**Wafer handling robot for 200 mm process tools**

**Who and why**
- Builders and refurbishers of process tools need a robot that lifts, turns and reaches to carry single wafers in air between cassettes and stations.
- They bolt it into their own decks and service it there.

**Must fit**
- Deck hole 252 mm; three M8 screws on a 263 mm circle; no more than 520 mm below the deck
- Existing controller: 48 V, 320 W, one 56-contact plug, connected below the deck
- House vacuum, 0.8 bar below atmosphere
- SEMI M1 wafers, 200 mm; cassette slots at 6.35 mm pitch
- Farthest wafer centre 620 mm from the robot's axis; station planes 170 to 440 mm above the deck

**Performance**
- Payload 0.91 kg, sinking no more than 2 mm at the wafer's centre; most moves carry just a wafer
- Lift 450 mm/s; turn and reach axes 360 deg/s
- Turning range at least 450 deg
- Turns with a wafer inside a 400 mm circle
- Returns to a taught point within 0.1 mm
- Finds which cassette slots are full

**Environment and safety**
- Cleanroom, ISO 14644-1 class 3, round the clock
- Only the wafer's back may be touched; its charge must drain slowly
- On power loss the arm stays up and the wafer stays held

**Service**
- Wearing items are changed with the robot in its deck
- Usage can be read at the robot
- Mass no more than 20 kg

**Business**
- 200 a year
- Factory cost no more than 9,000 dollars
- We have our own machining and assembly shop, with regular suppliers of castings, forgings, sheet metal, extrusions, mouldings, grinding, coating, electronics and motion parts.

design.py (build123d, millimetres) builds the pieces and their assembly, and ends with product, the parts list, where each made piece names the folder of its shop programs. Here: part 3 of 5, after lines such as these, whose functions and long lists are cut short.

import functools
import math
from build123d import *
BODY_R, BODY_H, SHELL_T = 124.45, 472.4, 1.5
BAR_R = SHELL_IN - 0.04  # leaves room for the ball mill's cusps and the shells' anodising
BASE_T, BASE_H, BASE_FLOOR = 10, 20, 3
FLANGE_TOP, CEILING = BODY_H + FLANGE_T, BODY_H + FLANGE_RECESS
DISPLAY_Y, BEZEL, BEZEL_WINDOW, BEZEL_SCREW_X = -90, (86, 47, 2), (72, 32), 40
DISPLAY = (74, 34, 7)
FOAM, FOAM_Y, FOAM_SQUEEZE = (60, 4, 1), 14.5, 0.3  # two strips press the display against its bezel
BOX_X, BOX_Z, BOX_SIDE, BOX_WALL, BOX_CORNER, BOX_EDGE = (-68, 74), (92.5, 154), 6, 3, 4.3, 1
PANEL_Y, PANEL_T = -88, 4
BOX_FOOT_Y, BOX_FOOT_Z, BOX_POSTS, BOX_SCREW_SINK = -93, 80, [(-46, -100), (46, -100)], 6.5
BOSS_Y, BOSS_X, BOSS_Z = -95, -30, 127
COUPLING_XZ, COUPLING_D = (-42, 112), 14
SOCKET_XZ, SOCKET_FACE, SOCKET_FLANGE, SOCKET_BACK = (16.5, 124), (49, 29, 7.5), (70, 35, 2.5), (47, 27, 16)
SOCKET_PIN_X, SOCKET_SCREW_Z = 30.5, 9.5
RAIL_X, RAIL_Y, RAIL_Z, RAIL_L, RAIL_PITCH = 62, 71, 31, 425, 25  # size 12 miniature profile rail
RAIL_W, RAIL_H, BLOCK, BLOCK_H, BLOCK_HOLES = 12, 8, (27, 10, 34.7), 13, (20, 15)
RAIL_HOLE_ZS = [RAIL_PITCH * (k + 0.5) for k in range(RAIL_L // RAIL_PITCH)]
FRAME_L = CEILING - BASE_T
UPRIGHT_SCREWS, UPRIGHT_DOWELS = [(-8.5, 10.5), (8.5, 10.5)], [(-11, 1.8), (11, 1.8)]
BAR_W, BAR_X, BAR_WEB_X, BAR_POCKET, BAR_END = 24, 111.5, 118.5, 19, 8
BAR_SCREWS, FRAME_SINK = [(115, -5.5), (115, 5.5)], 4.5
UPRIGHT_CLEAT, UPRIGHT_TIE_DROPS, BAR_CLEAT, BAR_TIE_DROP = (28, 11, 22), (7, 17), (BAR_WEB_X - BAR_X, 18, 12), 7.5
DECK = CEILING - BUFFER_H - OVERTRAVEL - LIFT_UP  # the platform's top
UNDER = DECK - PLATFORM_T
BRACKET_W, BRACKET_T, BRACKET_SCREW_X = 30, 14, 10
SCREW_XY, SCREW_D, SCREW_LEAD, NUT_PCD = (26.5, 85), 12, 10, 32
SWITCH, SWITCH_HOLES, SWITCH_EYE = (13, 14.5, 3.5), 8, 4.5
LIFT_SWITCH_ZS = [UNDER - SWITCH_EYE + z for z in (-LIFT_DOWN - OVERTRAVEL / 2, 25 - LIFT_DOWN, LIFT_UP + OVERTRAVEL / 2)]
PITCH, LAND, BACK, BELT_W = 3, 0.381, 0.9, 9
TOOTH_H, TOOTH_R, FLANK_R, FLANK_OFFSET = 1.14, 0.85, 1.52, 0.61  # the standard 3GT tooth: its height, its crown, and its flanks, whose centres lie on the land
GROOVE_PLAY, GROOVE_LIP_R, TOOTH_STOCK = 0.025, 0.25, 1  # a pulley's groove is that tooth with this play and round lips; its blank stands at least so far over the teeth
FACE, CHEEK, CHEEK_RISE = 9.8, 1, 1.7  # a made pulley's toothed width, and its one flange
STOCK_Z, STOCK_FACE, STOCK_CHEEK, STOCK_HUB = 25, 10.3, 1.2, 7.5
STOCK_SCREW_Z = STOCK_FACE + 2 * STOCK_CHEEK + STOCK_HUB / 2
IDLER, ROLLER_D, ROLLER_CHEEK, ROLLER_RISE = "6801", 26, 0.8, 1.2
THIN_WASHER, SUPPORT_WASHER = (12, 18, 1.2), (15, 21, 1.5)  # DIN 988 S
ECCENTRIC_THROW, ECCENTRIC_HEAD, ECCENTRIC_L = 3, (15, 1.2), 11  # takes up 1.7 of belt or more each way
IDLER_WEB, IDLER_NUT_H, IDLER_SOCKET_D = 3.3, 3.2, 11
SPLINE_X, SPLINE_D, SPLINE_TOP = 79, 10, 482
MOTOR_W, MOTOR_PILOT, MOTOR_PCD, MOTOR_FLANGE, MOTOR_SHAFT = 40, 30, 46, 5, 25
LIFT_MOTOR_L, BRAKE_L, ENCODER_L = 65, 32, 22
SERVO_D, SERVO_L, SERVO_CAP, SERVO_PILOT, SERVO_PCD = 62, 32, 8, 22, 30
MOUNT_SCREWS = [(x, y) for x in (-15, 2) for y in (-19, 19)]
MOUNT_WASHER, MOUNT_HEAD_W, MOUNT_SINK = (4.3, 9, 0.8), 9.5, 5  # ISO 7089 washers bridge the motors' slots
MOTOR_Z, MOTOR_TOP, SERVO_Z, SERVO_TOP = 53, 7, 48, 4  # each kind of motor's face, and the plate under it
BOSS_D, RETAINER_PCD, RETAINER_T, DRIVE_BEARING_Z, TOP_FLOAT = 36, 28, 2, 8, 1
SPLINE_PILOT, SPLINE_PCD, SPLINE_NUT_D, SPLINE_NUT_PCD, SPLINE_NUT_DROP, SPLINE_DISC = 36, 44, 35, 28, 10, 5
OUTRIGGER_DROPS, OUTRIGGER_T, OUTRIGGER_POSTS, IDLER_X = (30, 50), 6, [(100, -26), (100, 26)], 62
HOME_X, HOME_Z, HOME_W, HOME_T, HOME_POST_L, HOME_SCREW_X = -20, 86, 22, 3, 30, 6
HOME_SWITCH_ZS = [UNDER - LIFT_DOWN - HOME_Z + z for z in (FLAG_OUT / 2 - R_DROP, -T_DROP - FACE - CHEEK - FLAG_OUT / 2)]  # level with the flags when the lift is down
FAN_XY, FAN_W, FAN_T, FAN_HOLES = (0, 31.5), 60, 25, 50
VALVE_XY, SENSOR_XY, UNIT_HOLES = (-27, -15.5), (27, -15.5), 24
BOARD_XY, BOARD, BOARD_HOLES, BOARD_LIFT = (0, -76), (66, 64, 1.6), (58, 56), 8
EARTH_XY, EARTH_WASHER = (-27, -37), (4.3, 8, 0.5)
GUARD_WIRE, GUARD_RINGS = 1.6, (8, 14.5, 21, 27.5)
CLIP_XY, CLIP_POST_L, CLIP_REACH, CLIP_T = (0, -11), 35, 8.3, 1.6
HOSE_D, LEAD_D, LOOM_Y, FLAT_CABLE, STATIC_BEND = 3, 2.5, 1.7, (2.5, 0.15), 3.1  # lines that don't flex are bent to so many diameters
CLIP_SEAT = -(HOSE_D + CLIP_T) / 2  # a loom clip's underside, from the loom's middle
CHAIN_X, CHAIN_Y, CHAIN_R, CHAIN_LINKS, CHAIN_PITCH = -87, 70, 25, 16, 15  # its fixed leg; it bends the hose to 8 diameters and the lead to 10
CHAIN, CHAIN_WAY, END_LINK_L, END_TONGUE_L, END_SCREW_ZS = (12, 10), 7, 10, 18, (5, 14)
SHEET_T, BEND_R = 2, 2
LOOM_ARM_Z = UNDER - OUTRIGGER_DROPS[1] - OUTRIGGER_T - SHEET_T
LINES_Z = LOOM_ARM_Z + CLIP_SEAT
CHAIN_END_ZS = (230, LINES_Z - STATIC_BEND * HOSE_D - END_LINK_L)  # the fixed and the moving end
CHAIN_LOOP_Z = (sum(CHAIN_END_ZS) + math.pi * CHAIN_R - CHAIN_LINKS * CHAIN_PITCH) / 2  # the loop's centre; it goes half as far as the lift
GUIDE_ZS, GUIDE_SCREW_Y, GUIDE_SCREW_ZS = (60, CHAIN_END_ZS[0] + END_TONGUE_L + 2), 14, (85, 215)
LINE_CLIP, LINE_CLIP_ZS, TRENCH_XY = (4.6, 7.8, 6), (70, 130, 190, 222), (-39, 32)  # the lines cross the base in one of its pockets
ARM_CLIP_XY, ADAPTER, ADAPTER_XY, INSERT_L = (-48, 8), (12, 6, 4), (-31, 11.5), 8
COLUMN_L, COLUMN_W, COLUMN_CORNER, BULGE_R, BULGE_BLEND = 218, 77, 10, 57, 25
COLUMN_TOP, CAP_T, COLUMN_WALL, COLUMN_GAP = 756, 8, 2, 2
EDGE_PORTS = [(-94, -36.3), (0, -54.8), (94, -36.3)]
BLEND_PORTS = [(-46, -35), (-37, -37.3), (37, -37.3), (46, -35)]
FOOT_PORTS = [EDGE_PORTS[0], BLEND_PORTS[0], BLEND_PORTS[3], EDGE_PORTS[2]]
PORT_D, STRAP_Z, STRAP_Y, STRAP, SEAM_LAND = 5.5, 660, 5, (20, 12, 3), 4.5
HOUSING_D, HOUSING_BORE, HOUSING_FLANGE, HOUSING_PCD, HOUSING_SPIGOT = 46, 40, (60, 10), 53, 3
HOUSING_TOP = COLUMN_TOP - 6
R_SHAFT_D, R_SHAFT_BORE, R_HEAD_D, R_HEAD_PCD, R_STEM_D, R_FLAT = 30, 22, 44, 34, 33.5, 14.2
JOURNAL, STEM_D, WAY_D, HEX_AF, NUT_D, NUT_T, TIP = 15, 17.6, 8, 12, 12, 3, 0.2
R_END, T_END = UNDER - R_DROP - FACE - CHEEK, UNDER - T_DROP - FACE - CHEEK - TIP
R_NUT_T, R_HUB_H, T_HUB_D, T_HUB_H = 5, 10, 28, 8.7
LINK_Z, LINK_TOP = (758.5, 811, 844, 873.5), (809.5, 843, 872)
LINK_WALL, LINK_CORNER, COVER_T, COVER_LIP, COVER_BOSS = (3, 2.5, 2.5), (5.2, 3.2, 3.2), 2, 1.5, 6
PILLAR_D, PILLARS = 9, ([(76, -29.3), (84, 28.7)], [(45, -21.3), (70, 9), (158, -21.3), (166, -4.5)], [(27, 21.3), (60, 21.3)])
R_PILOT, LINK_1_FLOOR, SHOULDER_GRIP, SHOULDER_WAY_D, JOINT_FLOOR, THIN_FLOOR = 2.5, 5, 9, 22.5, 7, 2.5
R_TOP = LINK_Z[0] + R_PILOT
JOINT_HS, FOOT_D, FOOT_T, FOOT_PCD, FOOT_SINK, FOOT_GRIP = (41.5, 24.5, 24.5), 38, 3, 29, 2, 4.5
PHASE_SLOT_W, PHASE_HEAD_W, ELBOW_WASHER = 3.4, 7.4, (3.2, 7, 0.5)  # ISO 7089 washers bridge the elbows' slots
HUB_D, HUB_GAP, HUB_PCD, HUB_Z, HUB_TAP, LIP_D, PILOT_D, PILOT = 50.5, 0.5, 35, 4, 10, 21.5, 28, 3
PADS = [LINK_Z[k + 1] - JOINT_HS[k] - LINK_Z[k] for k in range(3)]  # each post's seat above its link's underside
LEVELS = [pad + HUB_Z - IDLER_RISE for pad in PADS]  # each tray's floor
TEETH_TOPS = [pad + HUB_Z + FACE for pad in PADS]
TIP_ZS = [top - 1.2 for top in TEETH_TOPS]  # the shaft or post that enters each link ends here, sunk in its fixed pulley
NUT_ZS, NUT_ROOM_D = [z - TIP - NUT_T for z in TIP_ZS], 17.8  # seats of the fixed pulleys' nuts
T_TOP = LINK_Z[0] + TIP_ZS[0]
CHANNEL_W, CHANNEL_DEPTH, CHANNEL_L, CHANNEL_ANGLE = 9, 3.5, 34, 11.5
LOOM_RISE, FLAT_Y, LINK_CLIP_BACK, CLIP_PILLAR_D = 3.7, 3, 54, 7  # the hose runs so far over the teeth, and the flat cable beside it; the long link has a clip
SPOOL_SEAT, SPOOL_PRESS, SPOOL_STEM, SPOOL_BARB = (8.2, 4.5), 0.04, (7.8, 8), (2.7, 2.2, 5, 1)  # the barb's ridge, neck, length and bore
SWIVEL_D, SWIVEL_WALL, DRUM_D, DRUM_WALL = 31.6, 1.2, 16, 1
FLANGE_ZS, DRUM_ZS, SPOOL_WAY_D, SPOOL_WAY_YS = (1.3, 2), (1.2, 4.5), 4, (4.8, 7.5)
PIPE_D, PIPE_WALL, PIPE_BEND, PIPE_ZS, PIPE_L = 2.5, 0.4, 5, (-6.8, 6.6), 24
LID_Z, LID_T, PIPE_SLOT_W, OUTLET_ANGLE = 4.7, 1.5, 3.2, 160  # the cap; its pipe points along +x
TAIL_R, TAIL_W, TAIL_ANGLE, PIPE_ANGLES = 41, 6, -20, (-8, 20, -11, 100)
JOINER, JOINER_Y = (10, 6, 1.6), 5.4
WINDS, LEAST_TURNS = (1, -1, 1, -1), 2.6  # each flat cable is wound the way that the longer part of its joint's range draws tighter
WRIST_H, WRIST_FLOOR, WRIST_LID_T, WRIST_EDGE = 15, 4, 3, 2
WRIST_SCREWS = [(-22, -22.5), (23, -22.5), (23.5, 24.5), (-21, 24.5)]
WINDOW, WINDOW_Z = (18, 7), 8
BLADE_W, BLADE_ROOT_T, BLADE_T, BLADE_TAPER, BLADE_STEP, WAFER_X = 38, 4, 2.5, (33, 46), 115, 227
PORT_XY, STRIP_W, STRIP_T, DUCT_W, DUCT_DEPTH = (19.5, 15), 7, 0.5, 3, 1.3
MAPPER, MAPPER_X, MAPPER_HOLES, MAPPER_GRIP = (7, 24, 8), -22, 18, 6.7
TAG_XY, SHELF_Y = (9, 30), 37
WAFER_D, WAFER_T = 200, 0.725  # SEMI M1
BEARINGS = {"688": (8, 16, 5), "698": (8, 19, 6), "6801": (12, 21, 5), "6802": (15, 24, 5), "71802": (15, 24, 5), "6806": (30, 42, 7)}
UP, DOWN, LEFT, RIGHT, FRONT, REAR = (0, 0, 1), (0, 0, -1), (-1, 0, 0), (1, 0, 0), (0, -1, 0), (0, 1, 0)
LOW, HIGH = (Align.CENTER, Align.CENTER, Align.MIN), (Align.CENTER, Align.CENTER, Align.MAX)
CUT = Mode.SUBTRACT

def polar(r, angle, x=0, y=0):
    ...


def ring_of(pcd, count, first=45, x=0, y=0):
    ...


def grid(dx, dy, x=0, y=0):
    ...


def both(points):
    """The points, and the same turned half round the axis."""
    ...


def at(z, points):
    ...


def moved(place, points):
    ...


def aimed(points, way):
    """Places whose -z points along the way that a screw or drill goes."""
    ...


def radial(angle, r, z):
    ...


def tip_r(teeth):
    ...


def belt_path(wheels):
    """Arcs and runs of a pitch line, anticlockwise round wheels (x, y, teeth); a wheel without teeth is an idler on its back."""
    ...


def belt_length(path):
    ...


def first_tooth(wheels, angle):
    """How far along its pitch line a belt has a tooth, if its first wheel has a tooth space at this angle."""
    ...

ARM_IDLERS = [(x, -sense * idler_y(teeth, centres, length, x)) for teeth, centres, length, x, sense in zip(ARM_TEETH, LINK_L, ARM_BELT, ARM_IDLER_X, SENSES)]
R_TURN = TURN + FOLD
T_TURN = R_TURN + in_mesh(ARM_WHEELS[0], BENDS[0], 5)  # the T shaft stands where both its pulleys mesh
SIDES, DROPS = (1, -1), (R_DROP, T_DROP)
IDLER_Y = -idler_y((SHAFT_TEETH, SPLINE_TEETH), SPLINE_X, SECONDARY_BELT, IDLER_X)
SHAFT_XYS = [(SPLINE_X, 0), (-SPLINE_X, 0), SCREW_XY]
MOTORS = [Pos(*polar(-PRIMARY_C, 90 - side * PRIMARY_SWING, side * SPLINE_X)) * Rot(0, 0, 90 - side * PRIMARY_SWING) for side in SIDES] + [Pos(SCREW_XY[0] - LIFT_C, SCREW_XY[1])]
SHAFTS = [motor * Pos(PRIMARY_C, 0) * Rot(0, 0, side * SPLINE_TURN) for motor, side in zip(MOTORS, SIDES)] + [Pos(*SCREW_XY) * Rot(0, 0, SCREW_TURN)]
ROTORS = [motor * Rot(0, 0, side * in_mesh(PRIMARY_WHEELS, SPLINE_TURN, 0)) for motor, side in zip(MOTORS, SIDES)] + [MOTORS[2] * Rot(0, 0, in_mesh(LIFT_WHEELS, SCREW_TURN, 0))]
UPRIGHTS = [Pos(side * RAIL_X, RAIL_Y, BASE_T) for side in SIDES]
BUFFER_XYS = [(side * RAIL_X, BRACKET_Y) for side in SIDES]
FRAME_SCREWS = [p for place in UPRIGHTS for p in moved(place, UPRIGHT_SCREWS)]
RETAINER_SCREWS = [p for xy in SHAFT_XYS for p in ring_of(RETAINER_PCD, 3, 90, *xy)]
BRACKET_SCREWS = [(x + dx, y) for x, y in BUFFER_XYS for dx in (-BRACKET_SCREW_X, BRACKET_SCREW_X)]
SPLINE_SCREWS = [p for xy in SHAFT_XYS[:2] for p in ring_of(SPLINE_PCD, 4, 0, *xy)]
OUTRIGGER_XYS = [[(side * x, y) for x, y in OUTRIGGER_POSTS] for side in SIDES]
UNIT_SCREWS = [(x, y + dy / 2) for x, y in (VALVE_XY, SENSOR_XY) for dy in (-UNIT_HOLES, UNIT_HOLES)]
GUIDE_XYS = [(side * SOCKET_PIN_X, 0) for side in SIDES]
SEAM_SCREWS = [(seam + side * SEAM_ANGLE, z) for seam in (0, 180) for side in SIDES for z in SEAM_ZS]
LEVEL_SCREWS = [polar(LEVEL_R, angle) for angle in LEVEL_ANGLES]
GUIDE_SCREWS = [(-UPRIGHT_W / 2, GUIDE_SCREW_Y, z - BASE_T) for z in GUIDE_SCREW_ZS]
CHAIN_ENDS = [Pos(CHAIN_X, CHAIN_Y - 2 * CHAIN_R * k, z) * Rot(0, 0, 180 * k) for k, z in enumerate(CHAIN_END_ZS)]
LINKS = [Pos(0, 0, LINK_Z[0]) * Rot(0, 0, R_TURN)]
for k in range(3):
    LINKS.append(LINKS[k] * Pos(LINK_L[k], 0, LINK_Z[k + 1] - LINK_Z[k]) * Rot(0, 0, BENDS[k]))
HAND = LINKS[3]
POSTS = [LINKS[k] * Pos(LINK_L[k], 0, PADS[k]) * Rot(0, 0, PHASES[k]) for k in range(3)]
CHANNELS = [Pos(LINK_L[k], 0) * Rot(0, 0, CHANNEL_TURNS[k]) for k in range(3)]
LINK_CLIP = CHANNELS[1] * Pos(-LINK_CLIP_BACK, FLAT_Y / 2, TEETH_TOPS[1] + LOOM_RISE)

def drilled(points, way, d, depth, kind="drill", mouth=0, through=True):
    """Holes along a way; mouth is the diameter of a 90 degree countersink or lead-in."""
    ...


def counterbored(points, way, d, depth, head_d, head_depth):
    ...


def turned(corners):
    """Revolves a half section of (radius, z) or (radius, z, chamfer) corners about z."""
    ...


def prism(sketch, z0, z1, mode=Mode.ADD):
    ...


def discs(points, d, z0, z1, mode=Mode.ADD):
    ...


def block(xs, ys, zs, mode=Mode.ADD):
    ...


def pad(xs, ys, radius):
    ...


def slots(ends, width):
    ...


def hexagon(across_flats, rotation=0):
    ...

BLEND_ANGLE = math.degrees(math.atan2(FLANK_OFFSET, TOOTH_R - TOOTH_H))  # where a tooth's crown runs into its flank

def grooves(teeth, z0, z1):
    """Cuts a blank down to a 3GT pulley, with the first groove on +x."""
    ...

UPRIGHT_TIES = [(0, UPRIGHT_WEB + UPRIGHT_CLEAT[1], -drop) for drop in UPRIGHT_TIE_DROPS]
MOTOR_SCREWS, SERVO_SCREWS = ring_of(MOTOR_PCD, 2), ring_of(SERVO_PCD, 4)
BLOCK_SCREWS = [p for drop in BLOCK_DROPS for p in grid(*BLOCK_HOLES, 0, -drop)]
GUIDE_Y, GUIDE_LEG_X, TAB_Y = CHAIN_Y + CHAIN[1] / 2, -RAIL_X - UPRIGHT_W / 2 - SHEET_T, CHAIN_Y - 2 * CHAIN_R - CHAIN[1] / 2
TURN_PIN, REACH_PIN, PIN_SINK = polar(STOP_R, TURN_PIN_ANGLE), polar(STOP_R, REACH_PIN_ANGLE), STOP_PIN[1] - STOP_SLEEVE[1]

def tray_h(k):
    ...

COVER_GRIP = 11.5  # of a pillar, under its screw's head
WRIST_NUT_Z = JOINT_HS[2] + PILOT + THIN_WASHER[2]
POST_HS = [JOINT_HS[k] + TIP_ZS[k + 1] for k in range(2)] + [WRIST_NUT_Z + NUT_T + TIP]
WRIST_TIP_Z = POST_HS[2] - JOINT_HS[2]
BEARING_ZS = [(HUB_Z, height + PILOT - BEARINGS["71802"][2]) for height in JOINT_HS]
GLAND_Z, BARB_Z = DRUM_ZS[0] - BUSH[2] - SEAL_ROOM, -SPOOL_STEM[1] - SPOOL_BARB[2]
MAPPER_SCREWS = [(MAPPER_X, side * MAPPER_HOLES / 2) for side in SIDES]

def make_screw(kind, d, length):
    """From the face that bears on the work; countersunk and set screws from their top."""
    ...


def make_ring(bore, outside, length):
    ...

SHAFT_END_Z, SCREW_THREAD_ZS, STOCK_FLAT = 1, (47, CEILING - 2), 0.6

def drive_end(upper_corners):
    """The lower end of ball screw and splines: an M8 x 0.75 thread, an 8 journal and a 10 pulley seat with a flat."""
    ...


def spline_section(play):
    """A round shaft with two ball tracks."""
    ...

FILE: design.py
def make_spline_shaft():
    section, start = spline_section(0), STOCK_Z + 30
    with BuildPart() as shaft:
        drive_end([(SPLINE_D / 2, start), (0, start)])
        prism(section, start, SPLINE_TOP)
    return shaft.part


def make_spline_nut():
    section = spline_section(0.02)
    with BuildPart() as nut:
        turned([(0, -SPLINE_NUT_DROP), (SPLINE_NUT_D / 2, -SPLINE_NUT_DROP), (SPLINE_NUT_D / 2, -4.1), (12, -4.1), (12, 18.1), (14, 18.1), (14, 21), (0, 21)])
        prism(section, -SPLINE_NUT_DROP, 21, CUT)
        discs([(0, 0)], 16, -SPLINE_NUT_DROP, 1.6 - SPLINE_NUT_DROP, CUT)
        discs(ring_of(SPLINE_NUT_PCD, 4), 2.5, -SPLINE_NUT_DROP, 4.8 - SPLINE_NUT_DROP, CUT)
    return nut.part


def make_spline_bearing():
    """The flanged outer race in which the spline nut turns."""
    with BuildPart() as race:
        turned([(12.03, -4), (25.5, -4), (25.5, 0), (SPLINE_PILOT / 2 - 0.01, 0), (SPLINE_PILOT / 2 - 0.01, 18, 0.5), (12.03, 18)])
        discs(ring_of(SPLINE_PCD, 4, 0), 3.4, -4, 0, CUT)
    return race.part


def stock_hub_r(teeth):
    return 14 if teeth > 30 else 9.5


def make_stock_pulley(teeth, bore, flanged=True):
    """With a hub on top and an M4 set screw toward +x. A motor's has no flanges, so that it slides down into its belt."""
    r, hub, top = tip_r(teeth), stock_hub_r(teeth), STOCK_FACE + 2 * STOCK_CHEEK
    with BuildPart() as pulley:
        discs([(0, 0)], 2 * (r + TOOTH_STOCK), 0, top)
        grooves(teeth, 0, top)
        if flanged:
            discs([(0, 0)], 2 * r + 4.4, 0, STOCK_CHEEK)
            discs([(0, 0)], 2 * r + 4.4, top - STOCK_CHEEK, top)
        discs([(0, 0)], 2 * hub, top, top + STOCK_HUB)
        discs([(0, 0)], bore + 0.02, 0, top + STOCK_HUB, CUT)
        drilled([(hub, 0, STOCK_SCREW_Z)], LEFT, 4, hub)
    return pulley.part


def make_belt(wheels, angle):
    """In place round its wheels, the first of which has a tooth space at this angle."""
    path, first = belt_path(wheels), first_tooth(wheels, angle)
    total = belt_length(path)

    def spot(s, out):
        s %= total
        for x, y, r, start, sweep, run in path:
            if s <= r * sweep + run + 1e-9:
                angle, along = start + min(s, r * sweep) / r, max(s - r * sweep, 0)
                return x + (r + out) * math.cos(angle) - along * math.sin(angle), y + (r + out) * math.sin(angle) + along * math.cos(angle)
            s -= r * sweep + run

    count, starts = round(total / PITCH), [belt_length(path[:k]) for k in range(len(path) + 1)]
    with BuildLine(mode=Mode.PRIVATE) as tooth:  # about its place on the pitch line, which runs along y; the radii at its root are left out
        blend, foot = polar(TOOTH_R, BLEND_ANGLE, TOOTH_R - TOOTH_H - LAND), (0.02 - LAND, FLANK_R - FLANK_OFFSET)
        RadiusArc(blend, foot, FLANK_R)
        mirror(about=Plane.XZ)
        ThreePointArc((blend[0], -blend[1]), (-TOOTH_H - LAND, 0), blend)
    places = [Plane((*spot(s, 0), 0), Vector(spot(s, 1)) - Vector(spot(s, 0)), UP).location for s in (first + total * k / count for k in range(count))]
    lands = [Edge.make_line(*moved(a, [foot]), *moved(b, [(foot[0], -foot[1])])) for a, b in zip(places, places[1:] + places[:1])]
    inside = Wire([*lands, *[place * arc for place in places for arc in tooth.edges()]])
    with BuildPart() as belt:
        with BuildLine() as back:
            for (_, _, r, _, sweep, _), start, end in zip(path, starts, starts[1:]):
                ThreePointArc(*[spot(start + r * sweep * share, BACK) for share in (0, 0.5, 1)])
                Line(spot(start + r * sweep, BACK), spot(end, BACK))
        prism(Face(back.wire(), [inside]), -BELT_W / 2, BELT_W / 2)
    return belt.part


def motor_section():
    with BuildSketch(mode=Mode.PRIVATE) as section:
        Rectangle(MOTOR_W, MOTOR_W)
        Rectangle(MOTOR_W - 2, MOTOR_W - 2, rotation=45, mode=Mode.INTERSECT)
    return section.sketch


PLUG_Y, SERVO_PLUG_Y = MOTOR_W / 2 + 3.2, SERVO_D / 2 + 3.2
POWER_PLUG, BRAKE_PLUG, ENCODER_PLUG, SERVO_PLUG, SERVO_ENCODER_PLUG = (-6, PLUG_Y, 36), (0, PLUG_Y, 14), (6, PLUG_Y, 8), (-5, SERVO_PLUG_Y, 22), (5, SERVO_PLUG_Y, 0)


def plug(x, y, z, height=9):
    """A keyed socket with its plug, whose lead leaves downward from this point."""
    block((x - 3, x + 3), (y - 6.7, y + 3), (z, z + height))


def make_lift_stator():
    """A 40 frame servo motor's case and windings, from its mounting face at z = 0."""
    with BuildPart() as stator:
        prism(pad((-MOTOR_W / 2, MOTOR_W / 2), (-MOTOR_W / 2, MOTOR_W / 2), 2), 0, MOTOR_FLANGE)
        prism(motor_section(), MOTOR_FLANGE, LIFT_MOTOR_L)
        discs([(0, 0)], MOTOR_PILOT - 0.02, -2.5, 0)
        plug(*POWER_PLUG)
        discs(MOTOR_SCREWS, 4.5, 0, MOTOR_FLANGE, CUT)
        discs([(0, 0)], 8.06, -2.5, LIFT_MOTOR_L, CUT)
        discs([(0, 0)], 19, 9, LIFT_MOTOR_L - 7, CUT)
    return stator.part


def motor_shaft(top):
    discs([(0, 0)], 8, -MOTOR_SHAFT, top)
    block((4 - STOCK_FLAT, 4), (-4, 4), (-MOTOR_SHAFT, -3), CUT)


def make_lift_rotor():
    """Shaft and magnets, with the brake's friction disc and the encoder's code disc."""
    code = LIFT_MOTOR_L + BRAKE_L + 9
    with BuildPart() as rotor:
        motor_shaft(code + 3)
        discs([(0, 0)], 18.2, 9.05, LIFT_MOTOR_L - 7.05)
        discs([(0, 0)], 29, LIFT_MOTOR_L + 6, LIFT_MOTOR_L + 10)
        discs([(0, 0)], 26, code, code + 1)
    return rotor.part


def make_brake():
    with BuildPart() as brake:
        prism(motor_section(), 0, BRAKE_L)
        plug(*BRAKE_PLUG)
        discs([(0, 0)], 9, 0, BRAKE_L, CUT)
        discs([(0, 0)], 30, 5.9, 10.1, CUT)
    return brake.part


def make_lift_encoder():
    with BuildPart() as encoder:
        turned([(0, ENCODER_L), (19, ENCODER_L, 1.5), (19, 0), (4.5, 0), (4.5, 7), (15, 7), (15, 15), (0, 15)])
        plug(*ENCODER_PLUG)
    return encoder.part


def make_servo_stator():
    """A flat servo motor's case, with the windings that its rotor runs round, from its mounting face at z = 0."""
    with BuildPart() as stator:
        discs([(0, 0)], SERVO_D, 0, SERVO_L)
        plug(*SERVO_PLUG)
        discs([(0, 0)], SERVO_D - 3, 7, SERVO_L - 2, CUT)
        discs([(0, 0)], 49.5, 7, 25)
        discs([(0, 0)], 12, 25, 26.95)
        discs([(0, 0)], SERVO_PILOT - 0.02, -2, 0)
        discs([(0, 0)], 8.06, -2, SERVO_L, CUT)
        discs(SERVO_SCREWS, 3, 0, 5, CUT)
    return stator.part


def make_servo_rotor():
    """Shaft, code disc and the bell with the magnets, whose 830 g cm2 match the arm: through 18.2 to 1 the stretched arm has 8 times as much with a wafer, and 20 times with the rated load."""
    with BuildPart() as rotor:
        discs([(0, 0)], 58, 9, 29)
        discs([(0, 0)], 50.5, 9, 27, CUT)
        motor_shaft(SERVO_L + 5)
        discs([(0, 0)], 26, SERVO_L + 2, SERVO_L + 3)
    return rotor.part


def make_servo_encoder():
    with BuildPart() as encoder:
        turned([(0, SERVO_CAP), (SERVO_D / 2, SERVO_CAP, 1), (SERVO_D / 2, 0), (15, 0), (15, 6), (0, 6)])
        plug(*SERVO_ENCODER_PLUG, SERVO_CAP - 1)
    return encoder.part


def make_switch():
    """A flat convergent-beam optical switch that looks along +z."""
    with BuildPart() as switch:
        Box(*SWITCH, align=LOW)
        discs([(side * SWITCH_HOLES / 2, 0) for side in SIDES], 2.2, 0, SWITCH[2], CUT)
        block((-4, 4), (SWITCH_EYE - 1.5, SWITCH_EYE + 1.5), (SWITCH[2] - 0.4, SWITCH[2]), CUT)
    return switch.part


MAPPER_PLUG = (2.5, MAPPER[1] / 2 + 2, 4)

def make_mapper():
    """On its left end is the socket for its flat cable."""
    x, y, z = MAPPER_PLUG
    with BuildPart() as mapper:
        Box(*MAPPER, align=LOW)
        block((-x, x), (MAPPER[1] / 2, y + 2), (z - 1.5, z + 1.5))
        counterbored([(0, side * MAPPER_HOLES / 2, MAPPER[2]) for side in SIDES], DOWN, 2.2, MAPPER[2], 4.2, MAPPER[2] - MAPPER_GRIP)
        drilled([(-MAPPER[0] / 2, side * 3.5, WINDOW_Z - WRIST_FLOOR) for side in SIDES], RIGHT, 4, 0.6)
    return mapper.part


def make_fan():
    with BuildPart() as fan:
        prism(pad((-FAN_W / 2, FAN_W / 2), (-FAN_W / 2, FAN_W / 2), 4), 0, FAN_T)
        discs([(0, 0)], FAN_W - 2, 0, FAN_T, CUT)
        discs(grid(FAN_HOLES, FAN_HOLES), 4.3, 0, FAN_T, CUT)
        discs([(0, 0)], 30, 0, FAN_T - 0.5)
        block((-FAN_W / 2, FAN_W / 2), (-1.5, 1.5), (0, 3))
        block((-1.5, 1.5), (-FAN_W / 2, FAN_W / 2), (0, 3))
        with Locations(*[Rot(0, 0, 360 * k / 7) * Pos(20, 0, 14) * Rot(50, 0, 0) for k in range(7)]):
            Box(14, 19, 1)
    return fan.part


def make_fan_guard():
    """Wire rings on two crossed wires with eyes, 4.9 apart; the wire is drawn square"""
    eyes = grid(FAN_HOLES, FAN_HOLES)
    with BuildPart() as guard:
        prism(slots([(eyes[0], eyes[3]), (eyes[1], eyes[2])], GUARD_WIRE), 0, GUARD_WIRE)
        discs(eyes, 4.5 + 2 * GUARD_WIRE, 0, GUARD_WIRE)
        discs(eyes, 4.5, 0, GUARD_WIRE, CUT)
        with BuildSketch(Plane.XY.offset(GUARD_WIRE)):
            for r in GUARD_RINGS[::-1]:
                Circle(r + GUARD_WIRE / 2)
                Circle(r - GUARD_WIRE / 2, mode=CUT)
        extrude(amount=GUARD_WIRE)
    return guard.part


VALVE_H, SENSOR_H, BARB_L = 30, 20, 6


def make_vacuum_unit(height, inlet_d):
    """The valve, or the vacuum switch: a foot, a body and two hose barbs."""
    with BuildPart() as unit:
        block((-7, 7), (-16, 16), (0, 4))
        block((-7, 7), (-8, 8), (4, height))
        for y, d in ((-4, inlet_d), (4, 2.4)):
            discs([(0, y)], d, height, height + BARB_L / 2)
            with Locations((0, y, height + BARB_L / 2)):
                Cone(d / 2 + 0.25, d / 2 - 0.2, BARB_L / 2, align=LOW)
        discs([(0, -4), (0, 4)], 1.6, height - 4, height + BARB_L, CUT)
        discs([(0, side * UNIT_HOLES / 2) for side in SIDES], 3.4, 0, 4, CUT)
    return unit.part


def make_socket():
    """A 56-way rack connector with a jack screw socket; +z points out of the panel."""
    (w, h, proud), (back_w, back_h, back) = SOCKET_FACE, SOCKET_BACK
    with BuildPart() as socket:
        prism(pad((-SOCKET_FLANGE[0] / 2, SOCKET_FLANGE[0] / 2), (-SOCKET_FLANGE[1] / 2, SOCKET_FLANGE[1] / 2), 1), 0, SOCKET_FLANGE[2])
        prism(pad((-w / 2, w / 2), (-h / 2, h / 2), 2), SOCKET_FLANGE[2], proud)
        prism(pad((-back_w / 2, back_w / 2), (-back_h / 2, back_h / 2), BOX_CORNER), -back, 0)
        discs([(6 * k - 15, side * h / 2) for k in range(6) for side in SIDES], 2.6, SOCKET_FLANGE[2], proud, CUT)
        discs([(0, 0)], 7, proud - 6, proud, CUT)
        discs(grid(2 * SOCKET_PIN_X, 2 * SOCKET_SCREW_Z), 2.8, 0, SOCKET_FLANGE[2], CUT)
        discs(GUIDE_XYS, 3, 0, SOCKET_FLANGE[2], CUT)
    return socket.part


def make_guide_socket():
    with BuildPart() as guide:
        turned([(0, -2.4), (1.5, -2.4), (1.5, 0), (2.8, 0), (2.8, 8, 0.3), (1.5, 8, 0.3), (1.5, 1), (0, 1)])
    return guide.part


COUPLING_TAIL = PANEL_Y + PANEL_T - BOSS_Y + 9


def make_coupling():
    """A bulkhead quick coupling; +z points out of the panel, and its hose leaves sideways."""
    r = COUPLING_D / 2
    with BuildPart() as coupling:
        turned([(0, -COUPLING_TAIL), (4, -COUPLING_TAIL), (4, 5 - COUPLING_TAIL), (r, 5 - COUPLING_TAIL, 0.5), (r, 0), (9, 0), (9, 12.5), (10.5, 12.5), (10.5, 16, 0.6), (5, 16, 0.6), (5, 6), (1.5, 6), (1.5, 1.5 - COUPLING_TAIL), (0, 1.5 - COUPLING_TAIL)])
        prism(hexagon(21), 0, 8)
        discs([(0, 0)], 10, 6, 8, CUT)
        discs([(0, 0)], 3, 0, 6, CUT)
        drilled([(0, -4, 2.5 - COUPLING_TAIL)], REAR, 2, 4)
        discs([(-7.5, 0)], 2, 14.5, 16, CUT)
    return coupling.part


def make_barb_elbow():
    with BuildPart() as elbow:
        prism(hexagon(5, 30), 0, 7)
        discs([(0, 0)], 3, -2.8, 0)
        with Locations(Pos(0, 0, 4.5) * Rot(0, 90, 0)):
            Cylinder(1.1, 7, align=LOW)
            Cylinder(0.6, 7, align=LOW, mode=CUT)
        discs([(0, 0)], 1.4, -2.8, 5.3, CUT)
    return elbow.part


def make_display():
    with BuildPart() as display:
        prism(pad((-DISPLAY[0] / 2, DISPLAY[0] / 2), (-DISPLAY[1] / 2, DISPLAY[1] / 2), 3.2), 0, DISPLAY[2])
        block((-6, 6), (-3, 3), (-5, 0))
    return display.part


BASE_TAG, BLADE_TAG = (4.3, 8, 0.8, 4, 11), (2.7, 5.6, 0.5, 2.6, 9)


def make_ring_terminal(bore, outside, sheet, barrel, reach):
    """Its barrel points along -y."""
    with BuildPart() as tag:
        discs([(0, 0)], outside, 0, sheet)
        block((-barrel / 2, barrel / 2), (-reach, 0), (0, sheet))
        block((-barrel / 2, barrel / 2), (-reach, -0.55 * reach), (0, 0.9 * barrel))
        discs([(0, 0)], bore, 0, sheet, CUT)
    return tag.part


def make_loom_clip():
    """A flat P-clip for hose and lead side by side, which run along x through the origin."""
    with BuildPart() as clip:
        prism(slots([((0, 0), (0, -CLIP_REACH))], 6), CLIP_SEAT, CLIP_SEAT + CLIP_T)
        for wall, mode in ((CLIP_T, Mode.ADD), (0, CUT)):
            extrude(Plane.YZ * slots([((-LOOM_Y, 0), (LOOM_Y, 0))], HOSE_D + wall), amount=3, both=True, mode=mode)
        discs([(0, -CLIP_REACH)], 3.2, CLIP_SEAT, 0, CUT)
    return clip.part


def make_flat_clip(depth, width, height):
    """Self-adhesive; its back lies on x = 0."""
    with BuildPart() as clip:
        block((-depth, 0), (-width / 2, width / 2), (-height / 2, height / 2))
        block((0.8 - depth, -0.8), (0.6 - width / 2, width / 2 - 0.6), (-height, height), CUT)
    return clip.part


def make_cable_insert():
    """Grips hose and flat cable under the T shaft, so that they twist only in its bore; drawn before it is squeezed in."""
    width, thickness = FLAT_CABLE
    with BuildPart() as insert:
        turned([(HOSE_D / 2, 0), (WAY_D / 2 + 0.35, 0), (WAY_D / 2 + 0.35, INSERT_L, 0.6), (HOSE_D / 2, INSERT_L)])
        block((-width / 2, width / 2), (FLAT_Y - thickness, FLAT_Y + thickness), (0, INSERT_L), CUT)
    return insert.part


def make_chain_end():
    """The chain's end link, from its pivot at z = 0; its floor, with a tongue to which the lines are tied, lies toward +y."""
    (width, height), half = CHAIN, CHAIN_WAY / 2
    with BuildPart() as end:
        Box(width, height, END_LINK_L, align=LOW)
        block((-half, half), (-half, half), (0, END_LINK_L), CUT)
        block((-half, half), (-height, 0), (2, END_LINK_L), CUT)
        block((-half, half), (half, height / 2), (0, END_TONGUE_L))
        drilled([(0, half, z) for z in END_SCREW_ZS], REAR, 2.7, height / 2 - half, mouth=4.7)
    return end.part


def make_joiner(length, width, height):
    """A small board with a socket at each end, on an adhesive pad."""
    with BuildPart() as joiner:
        Box(length, width, 0.6, align=LOW)
        for side in SIDES:
            block(sorted((side * length / 2, side * length / 6)), (0.5 - width / 2, width / 2 - 0.5), (0, height))
    return joiner.part


def make_foam_strip():
    with BuildPart() as strip:
        Box(*FOAM, align=LOW)
    return strip.part


def make_o_ring(bore, cord):
    with BuildPart() as ring:
        Torus((bore + cord) / 2, cord / 2)
    return ring.part


def make_wafer():
    with BuildPart() as wafer:
        discs([(0, 0)], WAFER_D, 0, WAFER_T)
    return wafer.part


# ---------------------------------------------------------------- Where the copies go
FLIP, HALF_TURN = Rot(180, 0, 0), Rot(0, 0, 180)
HALVES = [Pos(), HALF_TURN]
R_FRAME, T_FRAME = Rot(0, 0, R_TURN), Rot(0, 0, T_TURN)
MOTOR_ZS = (SERVO_Z, SERVO_Z, MOTOR_Z)
MOTOR_FACES = [motor * Pos(0, 0, z) * turn for motor, z, turn in zip(MOTORS, MOTOR_ZS, (Pos(), HALF_TURN, HALF_TURN))]
ENCODERS = [face * Pos(0, 0, z) for face, z in zip(MOTOR_FACES, (SERVO_L, SERVO_L, LIFT_MOTOR_L + BRAKE_L))]
BRAKE = MOTOR_FACES[2] * Pos(0, 0, LIFT_MOTOR_L)
BRACKETS = [Pos(x, y, UNDER) for x, y in BUFFER_XYS]
CLEATS = [upright * Pos(0, 0, FRAME_L) for upright in UPRIGHTS]
SPLINE_NUTS = [shaft * Pos(0, 0, UNDER) for shaft in SHAFTS[:2]]
NOSES = [Pos(*xy, UNDER - drop - FACE - SUPPORT_WASHER[2]) for xy, drop in zip(SHAFT_XYS, DROPS)]
SHAFT_PULLEYS = [frame * Pos(0, 0, UNDER - drop) for frame, drop in zip((R_FRAME, T_FRAME), DROPS)]
STOPS = [SHAFT_PULLEYS[1] * Pos(*TURN_PIN), LINKS[0] * Pos(*REACH_PIN, LEVELS[0])]
IDLER_FLOORS = [Pos(side * IDLER_X, IDLER_Y, UNDER - drop) * turn for side, drop, turn in zip(SIDES, OUTRIGGER_DROPS, HALVES)] + [LINKS[k] * Pos(*ARM_IDLERS[k], LEVELS[k]) for k in range(3)]
IDLERS = [floor * Pos(0, 0, THIN_WASHER[2]) for floor in IDLER_FLOORS]
IDLER_BEARINGS = [idler * Pos(0, 0, k * BEARINGS[IDLER][2]) for idler in IDLERS for k in range(2)]
IDLER_NUTS = [floor * Pos(ECCENTRIC_THROW, 0, -IDLER_WEB - IDLER_NUT_H) for floor in IDLER_FLOORS]
FIXED_PULLEYS = [T_FRAME * Pos(0, 0, LINK_Z[0])] + [POSTS[k] * Pos(0, 0, JOINT_HS[k]) for k in range(2)]
ARM_NUTS = [place * Pos(0, 0, z) for place, z in zip(FIXED_PULLEYS, NUT_ZS)] + [POSTS[2] * Pos(0, 0, WRIST_NUT_Z)]
SPOOLS = [Pos(0, 0, T_TOP)] + [LINKS[k] * CHANNELS[k] * Pos(0, 0, PADS[k] + POST_HS[k]) for k in range(3)]
SWIVEL_CAPS = [link * Pos(0, 0, z) * Rot(0, 0, angle) for link, z, angle in zip(LINKS, [*TIP_ZS, WRIST_TIP_Z], PIPE_ANGLES)]
DRIVE_BEARINGS = [Pos(*xy, DRIVE_BEARING_Z + 6 * k) for xy in SHAFT_XYS for k in range(2)]
R_BEARINGS = [Pos(0, 0, DECK), Pos(0, 0, HOUSING_TOP - 7)]
PIVOT_BEARINGS = [Pos(0, 0, R_END), Pos(0, 0, R_TOP - 5)] + [nose * Pos(0, 0, -5) for nose in NOSES]
ARM_BEARINGS = [post * Pos(0, 0, z) for post, zs in zip(POSTS, BEARING_ZS) for z in zs]
HOME = Plane((HOME_X, BOX_FOOT_Y + HOME_POST_L, HOME_Z), LEFT, REAR).location
SWITCHES = [Plane((BAR_WEB_X, 0, z), FRONT, LEFT).location for z in LIFT_SWITCH_ZS] + [HOME * Pos(0, z, HOME_T) * Rot(0, 0, -90) for z in HOME_SWITCH_ZS]
SOCKET = Plane((SOCKET_XZ[0], PANEL_Y, SOCKET_XZ[1]), RIGHT, FRONT).location
COUPLING = Plane((COUPLING_XZ[0], BOSS_Y, COUPLING_XZ[1]), RIGHT, FRONT).location
WRIST = HAND * Pos(0, 0, BLADE_ROOT_T)
BARB = WRIST * Pos(*PORT_XY, WRIST_FLOOR) * Rot(0, 0, 110)
SENSOR = WRIST * Pos(MAPPER_X, 0, WRIST_FLOOR)
STRAPS = [turn * Plane((COLUMN_L / 2 - SEAM_LAND, 0, STRAP_Z), FRONT, LEFT).location for turn in HALVES]
BOARD_Z = BASE_T + BOARD_LIFT
EARTH = Pos(*EARTH_XY, BASE_T + EARTH_WASHER[2]) * Rot(0, 0, 90)
BLADE_EARTH = WRIST * Pos(*TAG_XY) * Rot(0, 0, -90)
LOOM_CLIPS = [Pos(CLIP_XY[0], CLIP_XY[1] + CLIP_REACH, BASE_T + CLIP_POST_L - CLIP_SEAT), Pos(*ARM_CLIP_XY, LINES_Z) * Rot(0, 180, 0), LINKS[1] * LINK_CLIP]
LINE_CLIPS = [Plane((-62, TRENCH_XY[1], BASE_FLOOR), DOWN, RIGHT).location, Plane((CHAIN_X, 47, BASE_FLOOR), DOWN, REAR).location] + [Plane((CHAIN_X, GUIDE_Y + SHEET_T, z), FRONT, UP).location for z in LINE_CLIP_ZS]


def on(place, points, way=DOWN):
    return [place * spot for spot in aimed(points, way)]


def each(places, points, way=DOWN):
    return [spot for place in places for spot in on(place, points, way)]


# Screws by their job: standard, thread, length, places. All screws, set screws and ring nuts go in with medium threadlocker.
SCREWS = {
    "Retainer screw": ("ISO7380", 3, 8, aimed(at(BASE_H + RETAINER_T, RETAINER_SCREWS), DOWN)),
    "Upright screw": ("ISO4762", 4, 14, aimed(at(FRAME_SINK, FRAME_SCREWS), UP)),
    "Upright cleat screw": ("ISO4762", 4, 30, each(CLEATS, at(-UPRIGHT_CLEAT[2], UPRIGHT_SCREWS), UP)),
    "Upright tie screw": ("ISO4762", 4, 16, each(CLEATS, UPRIGHT_TIES, FRONT)),
    "Bar screw": ("ISO4762", 3, 12, aimed(at(FRAME_SINK, both(BAR_SCREWS)), UP)),
    "Bar cleat screw": ("ISO4762", 3, 20, aimed(at(CEILING - BAR_CLEAT[2], both(BAR_SCREWS)), UP)),
    "Bar tie screw": ("ISO10642", 3, 10, each(HALVES, [(BAR_R - 0.14, 0, CEILING - BAR_TIE_DROP)], LEFT)),
    "Rail screw": ("ISO4762", 3, 8, each(UPRIGHTS, [(0, 4.5 - RAIL_H, RAIL_Z - BASE_T + z) for z in RAIL_HOLE_ZS], REAR)),
    "Block screw": ("ISO4762", 3, 10, each(BRACKETS, [(x, BRACKET_T / 2 - 7, z) for x, z in BLOCK_SCREWS], REAR)),
    "Bracket screw": ("ISO4762", 4, 14, aimed(at(DECK - 3, BRACKET_SCREWS), DOWN)),
    "Mount screw": ("ISO4762", 4, 12, each(MOTORS, at(MOUNT_SINK - MOUNT_WASHER[2], MOUNT_SCREWS), UP)),
    "Motor screw": ("ISO4762", 4, 12, on(MOTORS[2], at(MOTOR_Z + MOTOR_FLANGE, MOTOR_SCREWS))),
    "Servo screw": ("ISO4762", 3, 8, each(MOTORS[:2], at(SERVO_Z - SERVO_TOP, SERVO_SCREWS), UP)),
    "Pulley set screw": ("ISO4026", 4, 5, each(ROTORS, [(9 - STOCK_FLAT, 0, STOCK_Z + STOCK_SCREW_Z)], LEFT) + each(SHAFTS, [(10 - STOCK_FLAT, 0, STOCK_Z + STOCK_SCREW_Z)], LEFT)),
    "Hub set screw": ("ISO4026", 4, 6, on(SHAFT_PULLEYS[0], [(R_FLAT + 6, 0, R_HUB_H / 2)], LEFT)),
    "Ball nut screw": ("ISO4762", 4, 20, aimed(at(DECK, ring_of(NUT_PCD, 4, 45, *SCREW_XY)), DOWN)),
    "Housing screw": ("ISO4762", 4, 20, aimed(at(UNDER, ring_of(HOUSING_PCD, 4)), UP)),
    "Spline screw": ("ISO4762", 3, 12, aimed(at(UNDER - 4, SPLINE_SCREWS), UP)),
    "Spline pulley screw": ("ISO4762", 2.5, 6, each(SPLINE_NUTS, at(-SPLINE_NUT_DROP - 2, ring_of(SPLINE_NUT_PCD, 4)), UP)),
    "Outrigger screw": ("ISO7380", 6, 16, aimed(at(UNDER - OUTRIGGER_DROPS[0] - OUTRIGGER_T, OUTRIGGER_XYS[0]) + at(LOOM_ARM_Z, OUTRIGGER_XYS[1]), UP)),
    "Guide screw": ("ISO7380", 3, 6, on(Pos(-SHEET_T, 0) * UPRIGHTS[1], GUIDE_SCREWS, RIGHT)),
    "Chain screw": ("DIN965", 2.5, 4, each(CHAIN_ENDS, [(0, CHAIN_WAY / 2, z) for z in END_SCREW_ZS], REAR)),
    "Idler screw": ("ISO4026", 4, 16, each(IDLER_NUTS, [(0, 0, -0.3)], UP)),
    "Home bracket screw": ("ISO7380", 3, 8, on(HOME, [(side * HOME_SCREW_X, 0, HOME_T) for side in SIDES])),
    "Switch screw": ("ISO4762", 2, 6, each(SWITCHES, [(side * SWITCH_HOLES / 2, 0, SWITCH[2]) for side in SIDES])),
    "Column screw": ("ISO4762", 2.5, 16, aimed(at(UNDER, both(FOOT_PORTS)), UP)),
    "Strap screw": ("DIN965", 2.5, 8, each(STRAPS, [(side * STRAP_Y, 0, -SEAM_LAND) for side in SIDES], UP)),
    "Cap screw": ("ISO4762", 2.5, 12, aimed(at(COLUMN_TOP - 3, both(EDGE_PORTS + BLEND_PORTS)), DOWN)),
    "Shoulder screw": ("ISO4762", 4, 12, on(LINKS[0], at(SHOULDER_GRIP, ring_of(R_HEAD_PCD, 6, 0)))),
    "Elbow screw": ("ISO4762", 3, 8, each(POSTS[:2], at(-FOOT_GRIP - ELBOW_WASHER[2], ring_of(FOOT_PCD, 4)), UP)),
    "Post screw": ("ISO10642", 3, 8, on(POSTS[2], at(-PADS[2], ring_of(FOOT_PCD, 4)), UP)),
    "Hub screw": ("ISO10642", 3, 16, each(LINKS[1:3], at(JOINT_FLOOR, ring_of(HUB_PCD, 4))) + on(WRIST, at(WRIST_FLOOR, ring_of(HUB_PCD, 4)))),
    # Hardened, 45H. With the wrist's hub screws at 0.9 N m, 1.5 kN each, a flat point bears on its pad with 440 MPa, and the pad on the hub with 95.
    "Levelling screw": ("ISO4026", 4, 5, on(HAND, at(5, LEVEL_SCREWS))),
    "Swivel screw": ("ISO4762", 2, 6, each(SWIVEL_CAPS, [(*polar(TAIL_R, TAIL_ANGLE), LID_Z + LID_T)])),
    "Tag screw": ("ISO4762", 2.5, 4, on(WRIST, at(BLADE_TAG[2], [TAG_XY]))),
    "Loom clip screw": ("ISO7380", 3, 6, each(LOOM_CLIPS, [(0, -CLIP_REACH, CLIP_SEAT + CLIP_T)])),
    "Cover screw": ("ISO4762", 3, 16, [spot for k in range(3) for spot in on(LINKS[k], at(tray_h(k) - COVER_BOSS - COVER_GRIP, PILLARS[k]), UP)]),
    "Mapper screw": ("ISO4762", 2, 10, on(WRIST, at(WRIST_FLOOR + MAPPER_GRIP, MAPPER_SCREWS))),
    "Lid screw": ("DIN965", 2.5, 8, on(WRIST, at(WRIST_H + WRIST_LID_T, WRIST_SCREWS))),
    "Bezel screw": ("DIN965", 2, 6, aimed([(side * BEZEL_SCREW_X, DISPLAY_Y, FLANGE_TOP) for side in SIDES], DOWN)),
    "Shell screw": ("DIN965", 2, 6, [aimed([point], way)[0] for point, way in (radial(a, BODY_R, z) for a, z in SEAM_SCREWS)]),
    "Socket screw": ("ISO4762", 2.5, 6, on(SOCKET, at(SOCKET_FLANGE[2], grid(2 * SOCKET_PIN_X, 2 * SOCKET_SCREW_Z)))),
    "Box post screw": ("ISO4762", 6, 12, aimed(at(BOX_SCREW_SINK, BOX_POSTS), UP)),
    "Fan screw": ("ISO4762", 4, 35, aimed(at(BASE_T + FAN_T + GUARD_WIRE, grid(FAN_HOLES, FAN_HOLES, *FAN_XY)), DOWN)),
    "Valve screw": ("ISO4762", 3, 10, aimed(at(BASE_T + 4, UNIT_SCREWS), DOWN)),
    "Board screw": ("ISO7380", 3, 6, aimed(at(BOARD_Z + BOARD[2], grid(*BOARD_HOLES, *BOARD_XY)), DOWN)),
    "Earth screw": ("ISO7380", 4, 8, on(EARTH, [(0, 0, BASE_TAG[2])])),
}


def screws(name):
    kind, d, length, places = SCREWS[name]
    return [place * make_screw(kind, d, length) for place in places]


def washers(name, bore, outside, sheet):
    """One under the head of each of these screws."""
    return [place * Pos(0, 0, -sheet) * make_ring(bore, outside, sheet) for place in SCREWS[name][3]]


def put_at(places, part):
    return [place * part for place in places]


# ---------------------------------------------------------------- Cable ways
# Sockets on the junction board: place on the board, series and pins. No two are alike, so no plug fits another's: all that takes 5 V
# has a JST GH, the 24 V sensors have a PH, valve and fan an XH, and only the brake has a Micro-Fit.
PLUGS = {"lift encoder": (-19.5, 27.5, "GH", 4), "brake": (-6.5, 27.5, "Micro-Fit", 2), "valve": (5.5, 27.5, "XH", 2), "fan": (18, 27.5, "XH", 3),
         "T encoder": (-26.5, 20, "GH", 5), "home": (-14, 20, "PH", 4), "vacuum": (-2.5, 20, "PH", 3), "mapper": (11, 20, "PH", 6), "R encoder": (26, 20, "GH", 6),
         "controller": (10, -2, "IDC", 20), "display": (-17, -27.5, "GH", 7), "lift switches": (7, -27.5, "PH", 5)}
ARM_BODIES = ("T shaft", "link 1", "link 2", "link 3", "hand")
JOINER_Z = LID_Z + LID_T + 0.7 * JOINER[2]


def route(body, corners, d, place=Pos()):
    """A cable's points and headings along straight runs, with bends of three diameters' radius or more at the corners."""
    corners = [(place * Pos(*c)).position for c in corners]
    ways = [(b - a).normalized() for a, b in zip(corners, corners[1:])]
    stops = [(corners[0], ways[0])]
    for corner, before, after in zip(corners[1:], ways, ways[1:]):
        lead = STATIC_BEND * d * math.tan(math.radians(before.get_angle(after)) / 2)
        stops += [(corner - before * lead, before), (corner + after * lead, after)]
    stops.append((corners[-1], ways[-1]))
    return [[body, [round(v, 2) for v in point], [round(v, 3) for v in way]] for point, way in stops]


def heading(body, place):
    """A cable's point at a place, along whose x it runs."""
    return [body, [round(v, 2) for v in place.position], [round(v, 3) for v in Plane(place).x_dir]]


def from_board(name, height, aside=0):
    x, y = BOARD_XY[0] + PLUGS[name][0] + aside, BOARD_XY[1] + PLUGS[name][1]
    return [(x, y, BOARD_Z + BOARD[2] + 6), (x, y, height)]


def to_board(name, height, aside=0):
    return from_board(name, height, aside)[::-1]


def from_plug(place, point, height):
    x, y, z = moved(place, [point])[0]
    return [(x, y, z), (x, y, height)]


def to_socket(x, z, height, d):
    """Up from a height, and round into the contacts on the connector's back."""
    back = PANEL_Y + SOCKET_BACK[2]
    return [(x, back + 3.2 * d, height), (x, back + 3.2 * d, z), (x, back, z)]


def chain_loop(x):
    """Between the chain's end links. With the lift on its lower buffers the loop still hangs 3.6 over the T drive's pulley."""
    centre = Pos(x, CHAIN_Y - CHAIN_R, CHAIN_LOOP_Z)
    return [["frame", [x, CHAIN_Y, CHAIN_END_ZS[0]], list(DOWN)], *[heading("frame", centre * Rot(-angle, 0, 0) * Pos(0, CHAIN_R) * Rot(0, 90, 0)) for angle in range(0, 181, 45)],
            ["carriage", [x, CHAIN_Y - 2 * CHAIN_R, CHAIN_END_ZS[1]], list(UP)]]


def to_carriage(start, side, d, end):
    """Through the clip on its post and a pocket of the base, up behind the guide, over that into the chain, and on under the loom arm. The hose's side is 1, the lead's -1."""
    (_, y, z), aside = LOOM_CLIPS[0].position, side * LOOM_Y
    x, floor, back, top = CHAIN_X + aside, BASE_FLOOR + LINE_CLIP[0] / 2, GUIDE_Y + SHEET_T + LINE_CLIP[0] / 2, GUIDE_ZS[1] + 32
    trench_x, trench_y, front, moving_y = TRENCH_XY[0] + aside, TRENCH_XY[1] + aside, back - 2 * STATIC_BEND * HOSE_D - 0.2, CHAIN_Y - 2 * CHAIN_R
    fixed = [*start, (8, y + aside, z), (trench_x, y + aside, z), (trench_x, trench_y, floor), (x, trench_y, floor), (x, 55, floor), (x, back, 24),
             (x, back, top), (x, front, top), (x, front, top - 14), (x, CHAIN_Y, top - 34), (x, CHAIN_Y, CHAIN_END_ZS[0])]
    moving = [(x, moving_y, CHAIN_END_ZS[1]), (x, moving_y, LINES_Z), *[(-76, moving_y + 0.5, LINES_Z)] * (side < 0), (ARM_CLIP_XY[0] - 8, ARM_CLIP_XY[1] - aside, LINES_Z), *end]
    return route("frame", fixed, d) + chain_loop(x)[1:-1] + route("carriage", moving, d)


def along_link(k, y):
    """From the pipe over link k's inner pivot, down that link's channel and up its post; y to the left of the hose. The flat cable is laced to the hose."""
    level, low, spool = TEETH_TOPS[k] + LOOM_RISE, PADS[k] - CHANNEL_DEPTH / 2, PADS[k] + POST_HS[k]
    start = moved(SWIVEL_CAPS[k], [(PIPE_L, y, PIPE_ZS[1]), (PIPE_L + 3, y, PIPE_ZS[1])])
    between = moved(LINKS[k], [(44, 17 + y, level), (120, 17 + y, level)]) if k == 1 else []
    end = [(-LINK_CLIP_BACK - 7, y, level), (-CHANNEL_L - 9.5, y, level), (2 - CHANNEL_L, y, low), (0, y, low), (0, y, spool + BARB_Z)]
    return route(ARM_BODIES[k + 1], start + between + moved(LINKS[k] * CHANNELS[k], end), HOSE_D)

def clock_spring(k):
    """Up through spool k, out of its drum, round and round, out of the cap's skirt and into the joiner on the cap. From about 3 turns as drawn, it has a third more
    when it lies on the drum and a fifth less when it lies on the skirt; an elbow asks for 0.8 turn more and 0.2 less."""
    inner, outer, sense, z = ARM_BODIES[k], ARM_BODIES[k + 1], WINDS[k], (FLANGE_ZS[1] + DRUM_ZS[1]) / 2
    r0, r1, rim, slot = DRUM_D / 2 + 0.4, SWIVEL_D / 2 - SWIVEL_WALL - 0.4, SWIVEL_D / 2 + 0.7, SPOOL_WAY_YS[0] - 1.4
    turns = LEAST_TURNS + (sense * (SWIVEL_CAPS[k].orientation.Z + OUTLET_ANGLE - SPOOLS[k].orientation.Z - 90) / 360 - LEAST_TURNS) % 1
    shares = [(step + 0.5) / round(8 * turns) for step in range(round(8 * turns))]
    spiral = [heading(inner if share < 0.5 else outer, SPOOLS[k] * Rot(0, 0, 90 + sense * 360 * turns * share) * Pos(r0 + (r1 - r0) * share, 0, z) * Rot(0, 0, 90 * sense)) for share in shares]
    inward = [(0, slot, -SPOOL_STEM[1]), (0, slot, z), (0, r0, z), (-sense, r0, z)]
    outward = [(*polar(r1, OUTLET_ANGLE - 5 * sense), z), (*polar(r1, OUTLET_ANGLE), z), (*polar(rim, OUTLET_ANGLE), z), (*polar(rim, OUTLET_ANGLE), JOINER_Z), (-JOINER[0] / 2, JOINER_Y, JOINER_Z)]
    return route(inner, inward, FLAT_CABLE[1], SPOOLS[k]) + spiral + route(outer, outward, FLAT_CABLE[1], SWIVEL_CAPS[k])


def from_joiner(k):
    return [heading(ARM_BODIES[k + 1], SWIVEL_CAPS[k] * Pos(x, JOINER_Y, JOINER_Z)) for x in (JOINER[0] / 2, JOINER[0])]


def cable(d, finish, through):
    return {"d": d, "finish": finish, "through": through}


def lead(d, corners, finish="black rubber"):
    return cable(d, finish, route("frame", corners, d))


def pair(corners, apart):
    """A red and a black wire side by side."""
    return [cable(1.5, finish, route("frame", corners, 1.5, Pos(Vector(apart) * side))) for side, finish in ((-1, "red rubber"), (1, "black rubber"))]
